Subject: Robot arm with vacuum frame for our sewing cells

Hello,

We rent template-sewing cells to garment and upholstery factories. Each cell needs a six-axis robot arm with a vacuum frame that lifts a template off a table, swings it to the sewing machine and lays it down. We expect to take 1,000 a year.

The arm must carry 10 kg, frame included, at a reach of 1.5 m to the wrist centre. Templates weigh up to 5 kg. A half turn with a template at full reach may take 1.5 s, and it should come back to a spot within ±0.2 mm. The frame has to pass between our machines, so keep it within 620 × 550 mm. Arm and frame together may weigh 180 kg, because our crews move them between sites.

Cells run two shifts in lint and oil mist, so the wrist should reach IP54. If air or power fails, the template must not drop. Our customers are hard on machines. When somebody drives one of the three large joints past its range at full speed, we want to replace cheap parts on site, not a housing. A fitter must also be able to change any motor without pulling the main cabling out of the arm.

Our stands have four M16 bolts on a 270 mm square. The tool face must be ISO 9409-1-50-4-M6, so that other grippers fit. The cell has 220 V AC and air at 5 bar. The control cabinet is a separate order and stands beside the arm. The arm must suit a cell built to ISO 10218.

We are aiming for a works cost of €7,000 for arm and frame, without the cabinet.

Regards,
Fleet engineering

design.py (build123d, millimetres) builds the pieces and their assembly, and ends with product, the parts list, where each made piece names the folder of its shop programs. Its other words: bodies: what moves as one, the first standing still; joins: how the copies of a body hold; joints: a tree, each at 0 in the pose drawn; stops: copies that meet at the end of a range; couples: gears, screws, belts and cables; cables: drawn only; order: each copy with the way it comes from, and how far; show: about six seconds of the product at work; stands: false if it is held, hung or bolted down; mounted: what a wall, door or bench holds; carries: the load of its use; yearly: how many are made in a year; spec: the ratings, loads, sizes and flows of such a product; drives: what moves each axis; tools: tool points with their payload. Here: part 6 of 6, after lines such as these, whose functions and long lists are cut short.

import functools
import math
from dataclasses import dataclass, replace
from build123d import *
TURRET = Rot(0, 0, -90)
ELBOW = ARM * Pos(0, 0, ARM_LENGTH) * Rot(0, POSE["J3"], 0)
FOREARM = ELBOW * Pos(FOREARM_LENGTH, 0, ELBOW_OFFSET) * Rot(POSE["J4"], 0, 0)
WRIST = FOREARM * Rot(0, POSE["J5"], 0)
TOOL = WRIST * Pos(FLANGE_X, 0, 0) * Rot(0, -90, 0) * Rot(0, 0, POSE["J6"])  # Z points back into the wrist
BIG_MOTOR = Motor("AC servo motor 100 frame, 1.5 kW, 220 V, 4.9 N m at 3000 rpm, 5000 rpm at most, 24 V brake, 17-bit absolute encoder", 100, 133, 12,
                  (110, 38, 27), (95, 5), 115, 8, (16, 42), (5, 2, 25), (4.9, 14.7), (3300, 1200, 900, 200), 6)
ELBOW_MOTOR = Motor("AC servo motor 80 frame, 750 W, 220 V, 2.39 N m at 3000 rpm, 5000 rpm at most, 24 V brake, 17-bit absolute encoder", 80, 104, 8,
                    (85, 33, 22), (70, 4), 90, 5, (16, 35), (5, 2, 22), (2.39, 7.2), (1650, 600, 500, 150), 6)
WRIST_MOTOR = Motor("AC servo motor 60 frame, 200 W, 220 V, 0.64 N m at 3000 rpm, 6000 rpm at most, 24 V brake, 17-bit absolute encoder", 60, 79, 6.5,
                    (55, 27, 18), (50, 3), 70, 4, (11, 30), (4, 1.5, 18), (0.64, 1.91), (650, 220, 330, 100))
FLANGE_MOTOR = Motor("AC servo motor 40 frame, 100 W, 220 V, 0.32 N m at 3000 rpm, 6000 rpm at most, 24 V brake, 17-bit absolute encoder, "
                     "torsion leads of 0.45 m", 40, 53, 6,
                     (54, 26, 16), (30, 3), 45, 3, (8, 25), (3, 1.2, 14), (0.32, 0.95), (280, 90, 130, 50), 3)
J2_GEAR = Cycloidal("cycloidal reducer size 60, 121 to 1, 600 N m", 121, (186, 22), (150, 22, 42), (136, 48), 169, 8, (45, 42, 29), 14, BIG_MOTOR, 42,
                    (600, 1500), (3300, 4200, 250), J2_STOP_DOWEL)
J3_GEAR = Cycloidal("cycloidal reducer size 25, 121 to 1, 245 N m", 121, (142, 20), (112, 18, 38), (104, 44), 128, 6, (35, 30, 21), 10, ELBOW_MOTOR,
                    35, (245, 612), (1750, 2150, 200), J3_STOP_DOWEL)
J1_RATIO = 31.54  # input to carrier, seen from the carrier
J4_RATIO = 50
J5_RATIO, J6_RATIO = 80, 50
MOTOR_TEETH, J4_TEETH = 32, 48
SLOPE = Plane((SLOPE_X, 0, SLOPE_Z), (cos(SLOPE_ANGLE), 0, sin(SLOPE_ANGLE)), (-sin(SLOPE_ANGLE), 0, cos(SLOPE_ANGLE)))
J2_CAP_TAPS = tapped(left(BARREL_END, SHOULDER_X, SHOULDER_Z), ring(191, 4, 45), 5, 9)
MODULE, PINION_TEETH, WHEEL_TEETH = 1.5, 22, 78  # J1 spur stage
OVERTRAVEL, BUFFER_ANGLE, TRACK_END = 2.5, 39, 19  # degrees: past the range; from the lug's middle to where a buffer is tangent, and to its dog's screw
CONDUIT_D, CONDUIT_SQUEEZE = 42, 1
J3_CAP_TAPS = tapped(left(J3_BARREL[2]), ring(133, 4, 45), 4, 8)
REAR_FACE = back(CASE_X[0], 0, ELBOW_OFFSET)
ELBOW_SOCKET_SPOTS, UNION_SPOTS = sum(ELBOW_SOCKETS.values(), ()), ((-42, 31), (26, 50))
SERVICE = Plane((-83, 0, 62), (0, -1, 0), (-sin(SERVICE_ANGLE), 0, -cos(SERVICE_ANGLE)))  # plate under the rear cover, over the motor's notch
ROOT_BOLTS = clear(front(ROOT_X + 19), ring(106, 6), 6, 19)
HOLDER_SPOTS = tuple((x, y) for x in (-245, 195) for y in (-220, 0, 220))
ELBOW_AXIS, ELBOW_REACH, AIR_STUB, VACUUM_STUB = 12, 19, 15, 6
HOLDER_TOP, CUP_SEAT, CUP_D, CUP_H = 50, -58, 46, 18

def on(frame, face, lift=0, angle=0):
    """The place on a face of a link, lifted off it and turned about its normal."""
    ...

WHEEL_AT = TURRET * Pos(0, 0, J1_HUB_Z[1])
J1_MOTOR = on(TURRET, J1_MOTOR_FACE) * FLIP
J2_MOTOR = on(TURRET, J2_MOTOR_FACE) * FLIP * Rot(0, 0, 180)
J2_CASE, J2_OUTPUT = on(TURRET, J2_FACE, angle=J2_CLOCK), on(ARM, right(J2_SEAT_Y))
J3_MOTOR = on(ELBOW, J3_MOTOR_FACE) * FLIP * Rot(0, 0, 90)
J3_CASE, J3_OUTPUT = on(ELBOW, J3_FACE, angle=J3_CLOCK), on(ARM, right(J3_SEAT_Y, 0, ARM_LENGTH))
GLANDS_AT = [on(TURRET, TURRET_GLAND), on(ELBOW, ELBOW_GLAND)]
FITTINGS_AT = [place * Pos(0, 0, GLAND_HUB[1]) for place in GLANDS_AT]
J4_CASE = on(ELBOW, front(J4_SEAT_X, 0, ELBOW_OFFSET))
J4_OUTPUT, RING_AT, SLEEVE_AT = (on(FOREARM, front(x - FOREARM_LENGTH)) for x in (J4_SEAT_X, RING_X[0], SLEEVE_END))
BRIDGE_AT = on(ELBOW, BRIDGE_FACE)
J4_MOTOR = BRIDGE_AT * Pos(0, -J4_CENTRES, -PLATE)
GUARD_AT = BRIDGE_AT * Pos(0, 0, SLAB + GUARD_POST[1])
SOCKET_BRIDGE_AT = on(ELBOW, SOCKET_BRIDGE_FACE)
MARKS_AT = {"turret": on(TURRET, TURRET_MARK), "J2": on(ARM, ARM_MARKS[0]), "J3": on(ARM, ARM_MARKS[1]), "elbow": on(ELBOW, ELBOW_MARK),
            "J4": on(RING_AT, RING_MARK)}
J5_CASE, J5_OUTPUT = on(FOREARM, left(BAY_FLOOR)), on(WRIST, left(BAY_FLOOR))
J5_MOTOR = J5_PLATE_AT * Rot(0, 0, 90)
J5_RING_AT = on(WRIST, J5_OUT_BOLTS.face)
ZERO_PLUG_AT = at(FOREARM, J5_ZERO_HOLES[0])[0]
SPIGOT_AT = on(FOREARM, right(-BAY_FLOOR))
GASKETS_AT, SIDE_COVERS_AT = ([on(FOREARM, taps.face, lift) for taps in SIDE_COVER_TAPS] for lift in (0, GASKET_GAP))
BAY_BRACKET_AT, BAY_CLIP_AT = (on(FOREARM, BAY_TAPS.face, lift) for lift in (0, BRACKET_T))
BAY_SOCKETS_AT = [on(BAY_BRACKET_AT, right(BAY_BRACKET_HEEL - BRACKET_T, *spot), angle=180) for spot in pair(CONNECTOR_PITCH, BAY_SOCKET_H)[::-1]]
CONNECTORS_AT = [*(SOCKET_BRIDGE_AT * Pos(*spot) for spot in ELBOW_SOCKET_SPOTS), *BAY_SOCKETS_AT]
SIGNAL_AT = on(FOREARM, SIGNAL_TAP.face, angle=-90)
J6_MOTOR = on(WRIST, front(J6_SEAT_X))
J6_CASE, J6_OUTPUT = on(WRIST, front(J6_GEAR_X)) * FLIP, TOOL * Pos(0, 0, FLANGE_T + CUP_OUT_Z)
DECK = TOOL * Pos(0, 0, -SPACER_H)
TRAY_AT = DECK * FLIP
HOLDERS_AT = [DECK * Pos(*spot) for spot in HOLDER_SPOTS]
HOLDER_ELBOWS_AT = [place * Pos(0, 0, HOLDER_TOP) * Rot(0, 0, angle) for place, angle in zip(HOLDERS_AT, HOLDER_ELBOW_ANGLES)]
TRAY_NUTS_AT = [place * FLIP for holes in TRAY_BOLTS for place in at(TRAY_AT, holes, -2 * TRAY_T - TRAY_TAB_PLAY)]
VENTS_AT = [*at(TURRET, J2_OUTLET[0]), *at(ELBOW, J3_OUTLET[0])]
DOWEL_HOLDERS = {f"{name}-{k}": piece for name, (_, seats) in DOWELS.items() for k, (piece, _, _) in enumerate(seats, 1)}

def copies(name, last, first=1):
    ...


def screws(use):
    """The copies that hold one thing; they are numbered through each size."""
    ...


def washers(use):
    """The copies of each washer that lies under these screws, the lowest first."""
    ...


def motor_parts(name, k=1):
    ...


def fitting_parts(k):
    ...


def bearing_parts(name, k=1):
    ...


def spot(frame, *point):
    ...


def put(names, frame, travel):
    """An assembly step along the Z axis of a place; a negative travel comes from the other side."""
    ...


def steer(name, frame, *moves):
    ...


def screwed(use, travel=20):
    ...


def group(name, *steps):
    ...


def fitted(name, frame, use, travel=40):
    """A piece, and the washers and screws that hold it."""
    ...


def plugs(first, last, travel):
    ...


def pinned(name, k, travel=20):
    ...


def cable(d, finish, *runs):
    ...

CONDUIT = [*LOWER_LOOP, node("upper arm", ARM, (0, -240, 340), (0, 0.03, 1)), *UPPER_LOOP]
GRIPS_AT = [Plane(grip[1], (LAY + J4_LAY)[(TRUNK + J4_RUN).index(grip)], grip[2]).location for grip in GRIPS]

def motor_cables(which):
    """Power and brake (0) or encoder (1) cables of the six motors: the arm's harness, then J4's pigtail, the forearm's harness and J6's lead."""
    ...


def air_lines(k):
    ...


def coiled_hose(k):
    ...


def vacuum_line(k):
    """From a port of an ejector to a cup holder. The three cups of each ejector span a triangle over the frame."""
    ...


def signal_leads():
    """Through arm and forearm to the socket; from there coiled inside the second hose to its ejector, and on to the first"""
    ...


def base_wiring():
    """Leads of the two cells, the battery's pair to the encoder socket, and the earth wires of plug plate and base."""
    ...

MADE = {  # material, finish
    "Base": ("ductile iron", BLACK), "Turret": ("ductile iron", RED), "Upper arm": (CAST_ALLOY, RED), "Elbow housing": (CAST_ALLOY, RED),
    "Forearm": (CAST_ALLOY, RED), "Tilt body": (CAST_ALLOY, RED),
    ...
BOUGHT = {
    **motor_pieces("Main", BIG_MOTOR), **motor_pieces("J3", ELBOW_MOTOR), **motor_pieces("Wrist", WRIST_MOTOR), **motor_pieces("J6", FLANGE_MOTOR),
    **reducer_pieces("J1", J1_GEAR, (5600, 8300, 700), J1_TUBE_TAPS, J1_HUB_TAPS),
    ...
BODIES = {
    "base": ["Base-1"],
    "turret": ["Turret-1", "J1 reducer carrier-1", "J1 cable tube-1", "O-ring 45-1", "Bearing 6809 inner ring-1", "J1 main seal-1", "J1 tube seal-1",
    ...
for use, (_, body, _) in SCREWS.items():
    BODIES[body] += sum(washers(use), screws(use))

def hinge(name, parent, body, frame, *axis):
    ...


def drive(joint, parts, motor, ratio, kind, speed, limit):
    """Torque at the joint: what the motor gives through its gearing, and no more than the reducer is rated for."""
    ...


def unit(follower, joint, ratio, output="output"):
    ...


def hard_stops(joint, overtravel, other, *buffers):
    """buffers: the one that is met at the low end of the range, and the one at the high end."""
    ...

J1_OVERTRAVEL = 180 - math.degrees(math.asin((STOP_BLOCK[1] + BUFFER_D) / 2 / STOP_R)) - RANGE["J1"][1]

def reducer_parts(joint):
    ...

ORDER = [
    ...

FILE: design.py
    group("J4 reducer", reducer_parts("J4"), *fitted("J4 drive tube-1", J4_CASE, "J4 drive tube", -30), put(bearing_parts("6808"), BRIDGE_AT, 30),
          pinned("Wrist dowel", 1)),
    group("J4 motor", motor_parts("Wrist"), *fitted("J4 motor plate-1", J4_MOTOR, "J4 motor"), put("Small pulley-1", J4_MOTOR, 40),
          screwed("J4 rotor pulley"), *fitted("J4 bearing plate-1", J4_MOTOR, "J4 motor plate"), {"put": ["J4 lead tie-1"], "in_place": "tied"}),
    group("J4 ring", "J4 ring-1", put("J4 cable sleeve-1", RING_AT, -40), pinned("Wrist dowel", 2), *fitted("Zero mark-5", MARKS_AT["J4"], "J4 mark")),
    group("belt guard", "J4 belt guard-1", put("Grommet-1", GUARD_AT, 10)),
    group("socket bridge", "Socket bridge-1", put(copies("Air union", 2), SOCKET_BRIDGE_AT, 30), put(copies("Union nut", 2), SOCKET_BRIDGE_AT, -30),
          put(copies("Lead socket", 7), SOCKET_BRIDGE_AT, -30)),
    # The J4 motor goes in from the rear with its pigtails tied on. With the plugs and tubes drawn from the socket bridge and the clip opened,
    # guard, belt, pulley and motor come off over the loose ends of the wrist's lines; reducer, forearm and both harnesses stay in place.
    group("elbow", "Elbow housing-1", put("Vent plug-2", VENTS_AT[1], 15), put("@J3 reducer", J3_CASE, 50), screwed("J3 case"),
          *fitted("J3 stop sector-1", J3_CASE, "J3 sector"),
          put("@J3 motor", J3_MOTOR, -250), screwed("J3 motor", 200), screwed("J3 input gear"),
          put("@J4 reducer", J4_CASE, 200), screwed("J4 case"), put("@J4 ring", RING_AT, 240), screwed("J4 ring"),
          put("@J4 motor", BRIDGE_AT, 190), screwed("J4 bearing plate", 50), *fitted("J4 pulley-1", BRIDGE_AT, "J4 pulley", 50),
          {"put": ["J4 belt-1"], "in_place": "wound"}, put("@socket bridge", BRIDGE_AT, 110), screwed("right ear"), screwed("left ear"),
          put(copies("Guard post", 2), BRIDGE_AT, 50), *fitted("@belt guard", BRIDGE_AT, "guard", 60), put("Clip post-1", BRIDGE_AT, 40),
          *fitted("Harness clip-2", BRIDGE_AT, "guard clip"), put(copies("Lead plug", 7), BRIDGE_AT, 40),
          *fitted("Conduit flange-2", GLANDS_AT[1], "elbow flange"), put(fitting_parts(2), FITTINGS_AT[1], 40),
          *fitted("Zero mark-4", MARKS_AT["elbow"], "elbow mark"), *fitted("Service plate-1", on(ELBOW, SERVICE), "service plate")),
    group("J5 motor", motor_parts("Wrist", 2), *fitted("J5 motor plate-1", J5_MOTOR, "J5 motor"), put("Small pulley-2", J5_MOTOR, 40),
          screwed("J5 rotor pulley")),
    group("J5 reducer", reducer_parts("J5"), put("J5 pulley-1", J5_CASE, 40), screwed("J5 input pulley"), pinned("Wrist dowel", 3)),
    group("J6 motor", motor_parts("J6"), put("O-ring 31-1", J6_MOTOR, 40), *fitted("J6 motor adapter-1", J6_MOTOR, "J6 motor"),
          put("O-ring 31-2", J6_MOTOR, 40), {"put": ["J6 lead tie-1"], "in_place": "tied"}),
    group("bay bracket", "Bay bracket-1", put(copies("Lead socket", 9, 8), BAY_SOCKETS_AT[0], -20)),

    # The J6 motor's leads go in ahead of it, and are drawn out through the spigot.
    group("forearm", "Forearm-1", put("Forearm grip-1", GRIPS_AT[2], -240), put("Signal socket-1", SIGNAL_AT, 15), put("Tilt body-1", J6_MOTOR, 140),
          put("@J5 reducer", J5_CASE, 70), screwed("J5 case"), *fitted("J5 bolt ring-1", J5_RING_AT, "J5 output", 130),
          put(bearing_parts("6809", 2), SPIGOT_AT, 70), put("J5 spigot-1", SPIGOT_AT, 70), screwed("J5 spigot"),
          *fitted("@bay bracket", BAY_BRACKET_AT, "bay bracket"), *fitted("@J5 motor", J5_MOTOR, "J5 motor plate", 170),
          {"put": ["J5 belt-1"], "in_place": "wound"}, put("@J6 motor", J6_MOTOR, 160), put(reducer_parts("J6"), J6_MOTOR, 40), screwed("J6 case"),
          screwed("J6 wave generator"), *plugs(5, 5, 20), pinned("Wrist dowel", 4), *fitted("Tool flange-1", TOOL, "tool flange", -40),
          pinned("Tool dowel", 1), put(copies("Lead plug", 9, 8), BAY_SOCKETS_AT[0], 12), *fitted("Bay clip-1", BAY_CLIP_AT, "bay clip"),
          put(copies("Air elbow", 2), FOREARM, 30)),
    group("spacer", "Tool spacer-1", pinned("Tool dowel", 2)),
    group("vacuum frame", "Tray-1", screwed("tray front"), put(copies("Lock nut M4", 4), TRAY_NUTS_AT[0], 15), screwed("tray rear"),
          put(copies("Lock nut M4", 8, 5), TRAY_NUTS_AT[4], 15), *fitted("Hub plate-1", TRAY_AT, "hub plate", 60),
          *fitted(copies("Ejector", 2), DECK, "ejectors"), put(copies("Lock nut M4", 16, 9), TRAY_AT, 50), put(copies("Cup holder", 6), TRAY_AT, 110),
          put(copies("Holder nut", 6), DECK, 70),
          put(copies("Vacuum elbow", 6), DECK, 20), put(copies("Suction cup", 6), TRAY_AT, 20), *fitted("@spacer", DECK, "spacer")),
    {"put": ["@base"]},
    *fitted("@clip bracket", TURRET, "clip bracket", 260), put("@J1 motor", TURRET, 330), screwed("J1 motor", 260),
    put("@J2 reducer", J2_CASE, 60), screwed("J2 case"), *fitted("J2 stop sector-1", J2_CASE, "J2 sector"), put("@J2 motor", J2_MOTOR, -240),
    screwed("J2 motor", 180), screwed("J2 input gear"),
    *fitted("Conduit flange-1", GLANDS_AT[0], "turret flange"), put(fitting_parts(1), FITTINGS_AT[0], 40),
    put("@upper arm", J2_CASE, 250), *fitted(copies("J2 bolt plate", 2), J2_CASE, "J2 output", 110), *plugs(3, 3, 110),
    put("@elbow", J3_CASE, -260), *fitted(copies("J3 bolt plate", 2), J3_CASE, "J3 output", 90), *plugs(4, 4, 90),
    put("@forearm", RING_AT, 30), *(steer(name, RING_AT, (2 * u, 2 * v, 0)) for name, (u, v) in zip(*washers("forearm"), ROOT_BOLTS.spots)),
    *(steer(name, RING_AT, (0, 0, 90), (2 * u, 2 * v, 0)) for name, (u, v) in zip(screws("forearm"), ROOT_BOLTS.spots)),
    *fitted("Hood-1", on(TURRET, SLOPE), "hood", 160), *fitted("J2 cap-1", on(TURRET, J2_CAP_TAPS.face), "J2 cap"),
    *fitted("J3 cap-1", on(ELBOW, J3_CAP_TAPS.face), "J3 cap"), *fitted("Rear cover-1", on(ELBOW, REAR_FACE), "rear cover"),
    put("Zero plug-1", ZERO_PLUG_AT, 50),  # once the zeros are set
    put("Side gasket-1", GASKETS_AT[0], 20), *fitted("Side cover-1", SIDE_COVERS_AT[0], "left cover"), put("Side gasket-2", GASKETS_AT[1], 20),
    *fitted("Side cover-2", SIDE_COVERS_AT[1], "right cover"),
    put("@vacuum frame", TOOL, -90), screwed("tool", 60),
]

product = {
    "name": "Six-axis handling robot, 10 kg, 1.5 m, with vacuum frame",
    "yearly": 1000,
    "pieces": {**{name: {"folder": name.lower().replace(" ", "_"), "material": material, "finish": finish}
                  for name, (material, finish) in MADE.items()}, **BOUGHT},
    "bodies": BODIES,
    "joins": [["J1 main seal-1", "Turret-1", "press"], ["J1 tube seal-1", "Turret-1", "press"],
              ["Bearing 6809 outer ring-1", "J1 centre gear-1", "press"],
              ["Bearing 6808 inner ring-1", "J4 drive tube-1", "press"], ["Bearing 6809 outer ring-2", "Tilt body-1", "press"],
              ["Forearm grip-1", "Forearm-1", "press"], ["Grommet-1", "J4 belt guard-1", "snap"], ["J4 cable sleeve-1", "J4 ring-1", "glue"],
              ["J1 stop pin-1", "Base-1", "press"], ["J1 buffer-1", "J1 stop pin-1", "press"], ["Zero plug-1", "Forearm-1", "press"],
              *([f"{joint} stop buffer-{k}", f"{joint} stop dog-{k}", "glue"] for joint in ("J2", "J3") for k in (1, 2)),
              *([f"Lead socket-{k}", "Socket bridge-1" if k <= len(ELBOW_SOCKET_SPOTS) else "Bay bracket-1", "snap"] for k in range(1, len(CONNECTORS_AT) + 1)),
              ["J4 lead tie-1", "Wrist motor brake-1", "tie"], ["J6 lead tie-1", "J6 motor brake-1", "tie"],
              *([dowel, piece, "press"] for dowel, piece in DOWEL_HOLDERS.items()),
              *([name, "Cell clamp-1", "glue"] for name in copies("Cell pad", 4)),
              *([cup, holder, "snap"] for cup, holder in zip(copies("Suction cup", 6), copies("Cup holder", 6)))],
    "joints": [
        hinge("J1", "base", "turret", TURRET, 0, 0, 1), hinge("J1 centre gear", "turret", "J1 centre gear", WHEEL_AT, 0, 0, 1),
        hinge("J1 rotor", "turret", "J1 rotor", J1_MOTOR, 0, 0, -1),
        hinge("J2", "turret", "upper arm", J2_OUTPUT, 0, 0, -1), hinge("J2 rotor", "turret", "J2 rotor", J2_MOTOR, 0, 0, -1),
        hinge("J3", "upper arm", "elbow", J3_OUTPUT, 0, 0, -1), hinge("J3 rotor", "elbow", "J3 rotor", J3_MOTOR, 0, 0, -1),
        hinge("J4", "elbow", "forearm", J4_CASE, 0, 0, 1), hinge("J4 input", "elbow", "J4 input", J4_CASE, 0, 0, 1),
        hinge("J4 rotor", "elbow", "J4 rotor", J4_MOTOR, 0, 0, -1),
        hinge("J5", "forearm", "wrist", WRIST, 0, 1, 0), hinge("J5 input", "forearm", "J5 input", J5_CASE, 0, 0, 1),
        hinge("J5 rotor", "forearm", "J5 rotor", J5_MOTOR, 0, 0, 1),
        hinge("J6", "wrist", "tool", J6_OUTPUT, 0, 0, 1), hinge("J6 rotor", "wrist", "J6 rotor", J6_MOTOR, 0, 0, -1),
    ],
    # The ranges are the controller's. Hard stops stand just beyond them at J1 to J3; J4 to J6 have none.
    "stops": [*hard_stops("J1", J1_OVERTRAVEL, "J1 stop block-1", "J1 buffer-1", "J1 buffer-1"),
              *hard_stops("J2", OVERTRAVEL, "J2 stop sector-1", "J2 stop buffer-2", "J2 stop buffer-1"),
              *hard_stops("J3", OVERTRAVEL, "J3 stop sector-1", "J3 stop buffer-1", "J3 stop buffer-2")],
    "couples": [
        unit("J1 centre gear", "J1", J1_RATIO, "carrier"),
        {"follows": "J1 rotor", "drive": "J1 centre gear", "ratio": -WHEEL_TEETH / PINION_TEETH, "between": ["J1 pinion-1", "J1 centre gear-1"]},
        unit("J2 rotor", "J2", J2_GEAR.ratio), unit("J3 rotor", "J3", -J3_GEAR.ratio),
        unit("J4 input", "J4", -J4_RATIO), {"follows": "J4 rotor", "drive": "J4 input", "between": ["Small pulley-1", "J4 pulley-1"],
                                            "belt": "J4 belt-1"},
        unit("J5 input", "J5", -J5_RATIO), {"follows": "J5 rotor", "drive": "J5 input", "between": ["Small pulley-2", "J5 pulley-1"],
                                            "belt": "J5 belt-1"},
        unit("J6 rotor", "J6", -J6_RATIO),
    ],
    "drives": [
        drive("J1", motor_parts("Main"), BIG_MOTOR, J1_RATIO * WHEEL_TEETH / PINION_TEETH, "cycloidal", 190, (490, 1225)),
        drive("J2", motor_parts("Main", 2), BIG_MOTOR, J2_GEAR.ratio, "cycloidal", 173, J2_GEAR.torque),
        drive("J3", motor_parts("J3"), ELBOW_MOTOR, J3_GEAR.ratio, "cycloidal", 223, J3_GEAR.torque),
        drive("J4", motor_parts("Wrist"), WRIST_MOTOR, J4_RATIO * J4_TEETH / MOTOR_TEETH, "strain wave", 250, (39, 98)),
        drive("J5", motor_parts("Wrist", 2), WRIST_MOTOR, J5_RATIO, "strain wave", 270, (29, 56)),
        drive("J6", motor_parts("J6"), FLANGE_MOTOR, J6_RATIO, "strain wave", 336, (21, 34)),
    ],
    "tools": [{"on": "Tool flange-1", "at": spot(TOOL, 0, 0, 0), "payload_kg": 10}],
    "carries": [{"on": copies("Cup holder", len(HOLDER_SPOTS)), "newtons": 55}],  # what the frame leaves of the payload
    # Supply: the control cabinet (220 V AC, 5 kVA; breaker, six servo drivers with overcurrent trips, 24 V 5 A supply, two-channel safety relay) plugs into the base's two sockets.
    # Its stop buttons and the pendant's enabling switch take the torque off all drivers and the 24 V off all brakes.
    # All cables are torsion cables for 360 degrees a metre: thin-wall ETFE cores in a thin polyurethane sheath.
    # Upper socket, one black cable a motor with U, V, W, earth and a brake pair (24 V, 0.14 mm2); J1 and J2 have two contacts a phase:
    #   J1, J2: drivers 1, 2; 8 A, 24 A peak; 1.5 mm2; brakes 0.8 A.   J3: driver 3; 4.2 A, 12.6 A peak; 1 mm2; brake 0.5 A.
    #   J4, J5: drivers 4, 5; 1.6 A, 4.8 A peak; 0.5 mm2; brakes 0.3 A.   J6: driver 6; 1 A, 3 A peak; 0.25 mm2; brake 0.25 A.
    # Lower socket, one green screened cable an encoder: 5 V 0.15 A from its driver, a data pair, and 3.6 V 50 uA from the battery board,
    #   on which each cell has a 100 mA fuse and a diode.
    #   Its grey lead, six cores of 0.14 mm2, takes 24 V 0.2 A to the ejectors: an output to each release valve, an input from each vacuum switch.
    # The lines of J4 to J6 and of the frame each have a coded plug (600 V, 5 A a pole) in the elbow, J6's a second in the wrist; earth and screens have a pole.
    #   An encoder that has been unplugged counts its turns anew from the joint's zero mark.
    # Earth: plug plate and base have a wire and a screw each. Turret, elbow, forearm and tilt body have their motors' earth cores, through bare seats.
    #   The upper arm carries only the closed plastic conduit.
    # Heat: each motor gives its losses through its flange to the casting that it is screwed to.
    # Air: two lines of 5 bar from the cabinet's valves to the ejectors, three cups each. When air or power fails, the non-return valves keep the
    #   vacuum until leakage ends it, and the release valves are shut without current. The catches that must then hold the template aren't drawn yet.
    #   The arm moves off only while both switches report 0.6 bar of vacuum.
    "cables": [*motor_cables(0), *motor_cables(1), *air_lines(0), *air_lines(1), cable(CONDUIT_D, "black plastic", CONDUIT), coiled_hose(0),
               coiled_hose(1), *map(vacuum_line, range(len(HOLDER_SPOTS))), *signal_leads(), *base_wiring()],
    "order": ORDER,
    "show": [
        {"move": {"J2": -22, "J3": 2, "J5": 20}, "seconds": 1},
        {"move": {"J1": 170, "J6": 90, "J4": 25}, "seconds": 1.6},
        {"move": {"J2": 14, "J3": -20, "J4": 0, "J5": 6}, "seconds": 1},
        {"move": {"J2": -22, "J3": 2, "J5": 20}, "seconds": 0.8},
        {"move": {"J1": 0, "J6": 0}, "seconds": 1.3},
        {"move": {"J2": 0, "J3": 0, "J5": 0}, "seconds": 0.7},
    ],
    "stands": False,
    "mounted": ["Base-1"],
    # The flow is that of one cup, and its 0.8 bar are a vacuum
    "spec": {"grams": 154000, "volts": 220, "mates": [["Tool flange-1", "PCD 50"], ["Base-1", "holes 270"]],
             "flows": [{"of": "air", "bar": 0.8, "in": spot(HOLDERS_AT[0], 0, 0, CUP_SEAT - 7),
                        "out": spot(HOLDER_ELBOWS_AT[0], ELBOW_REACH - 2, 0, ELBOW_AXIS), "bore": 2.5}]},
}
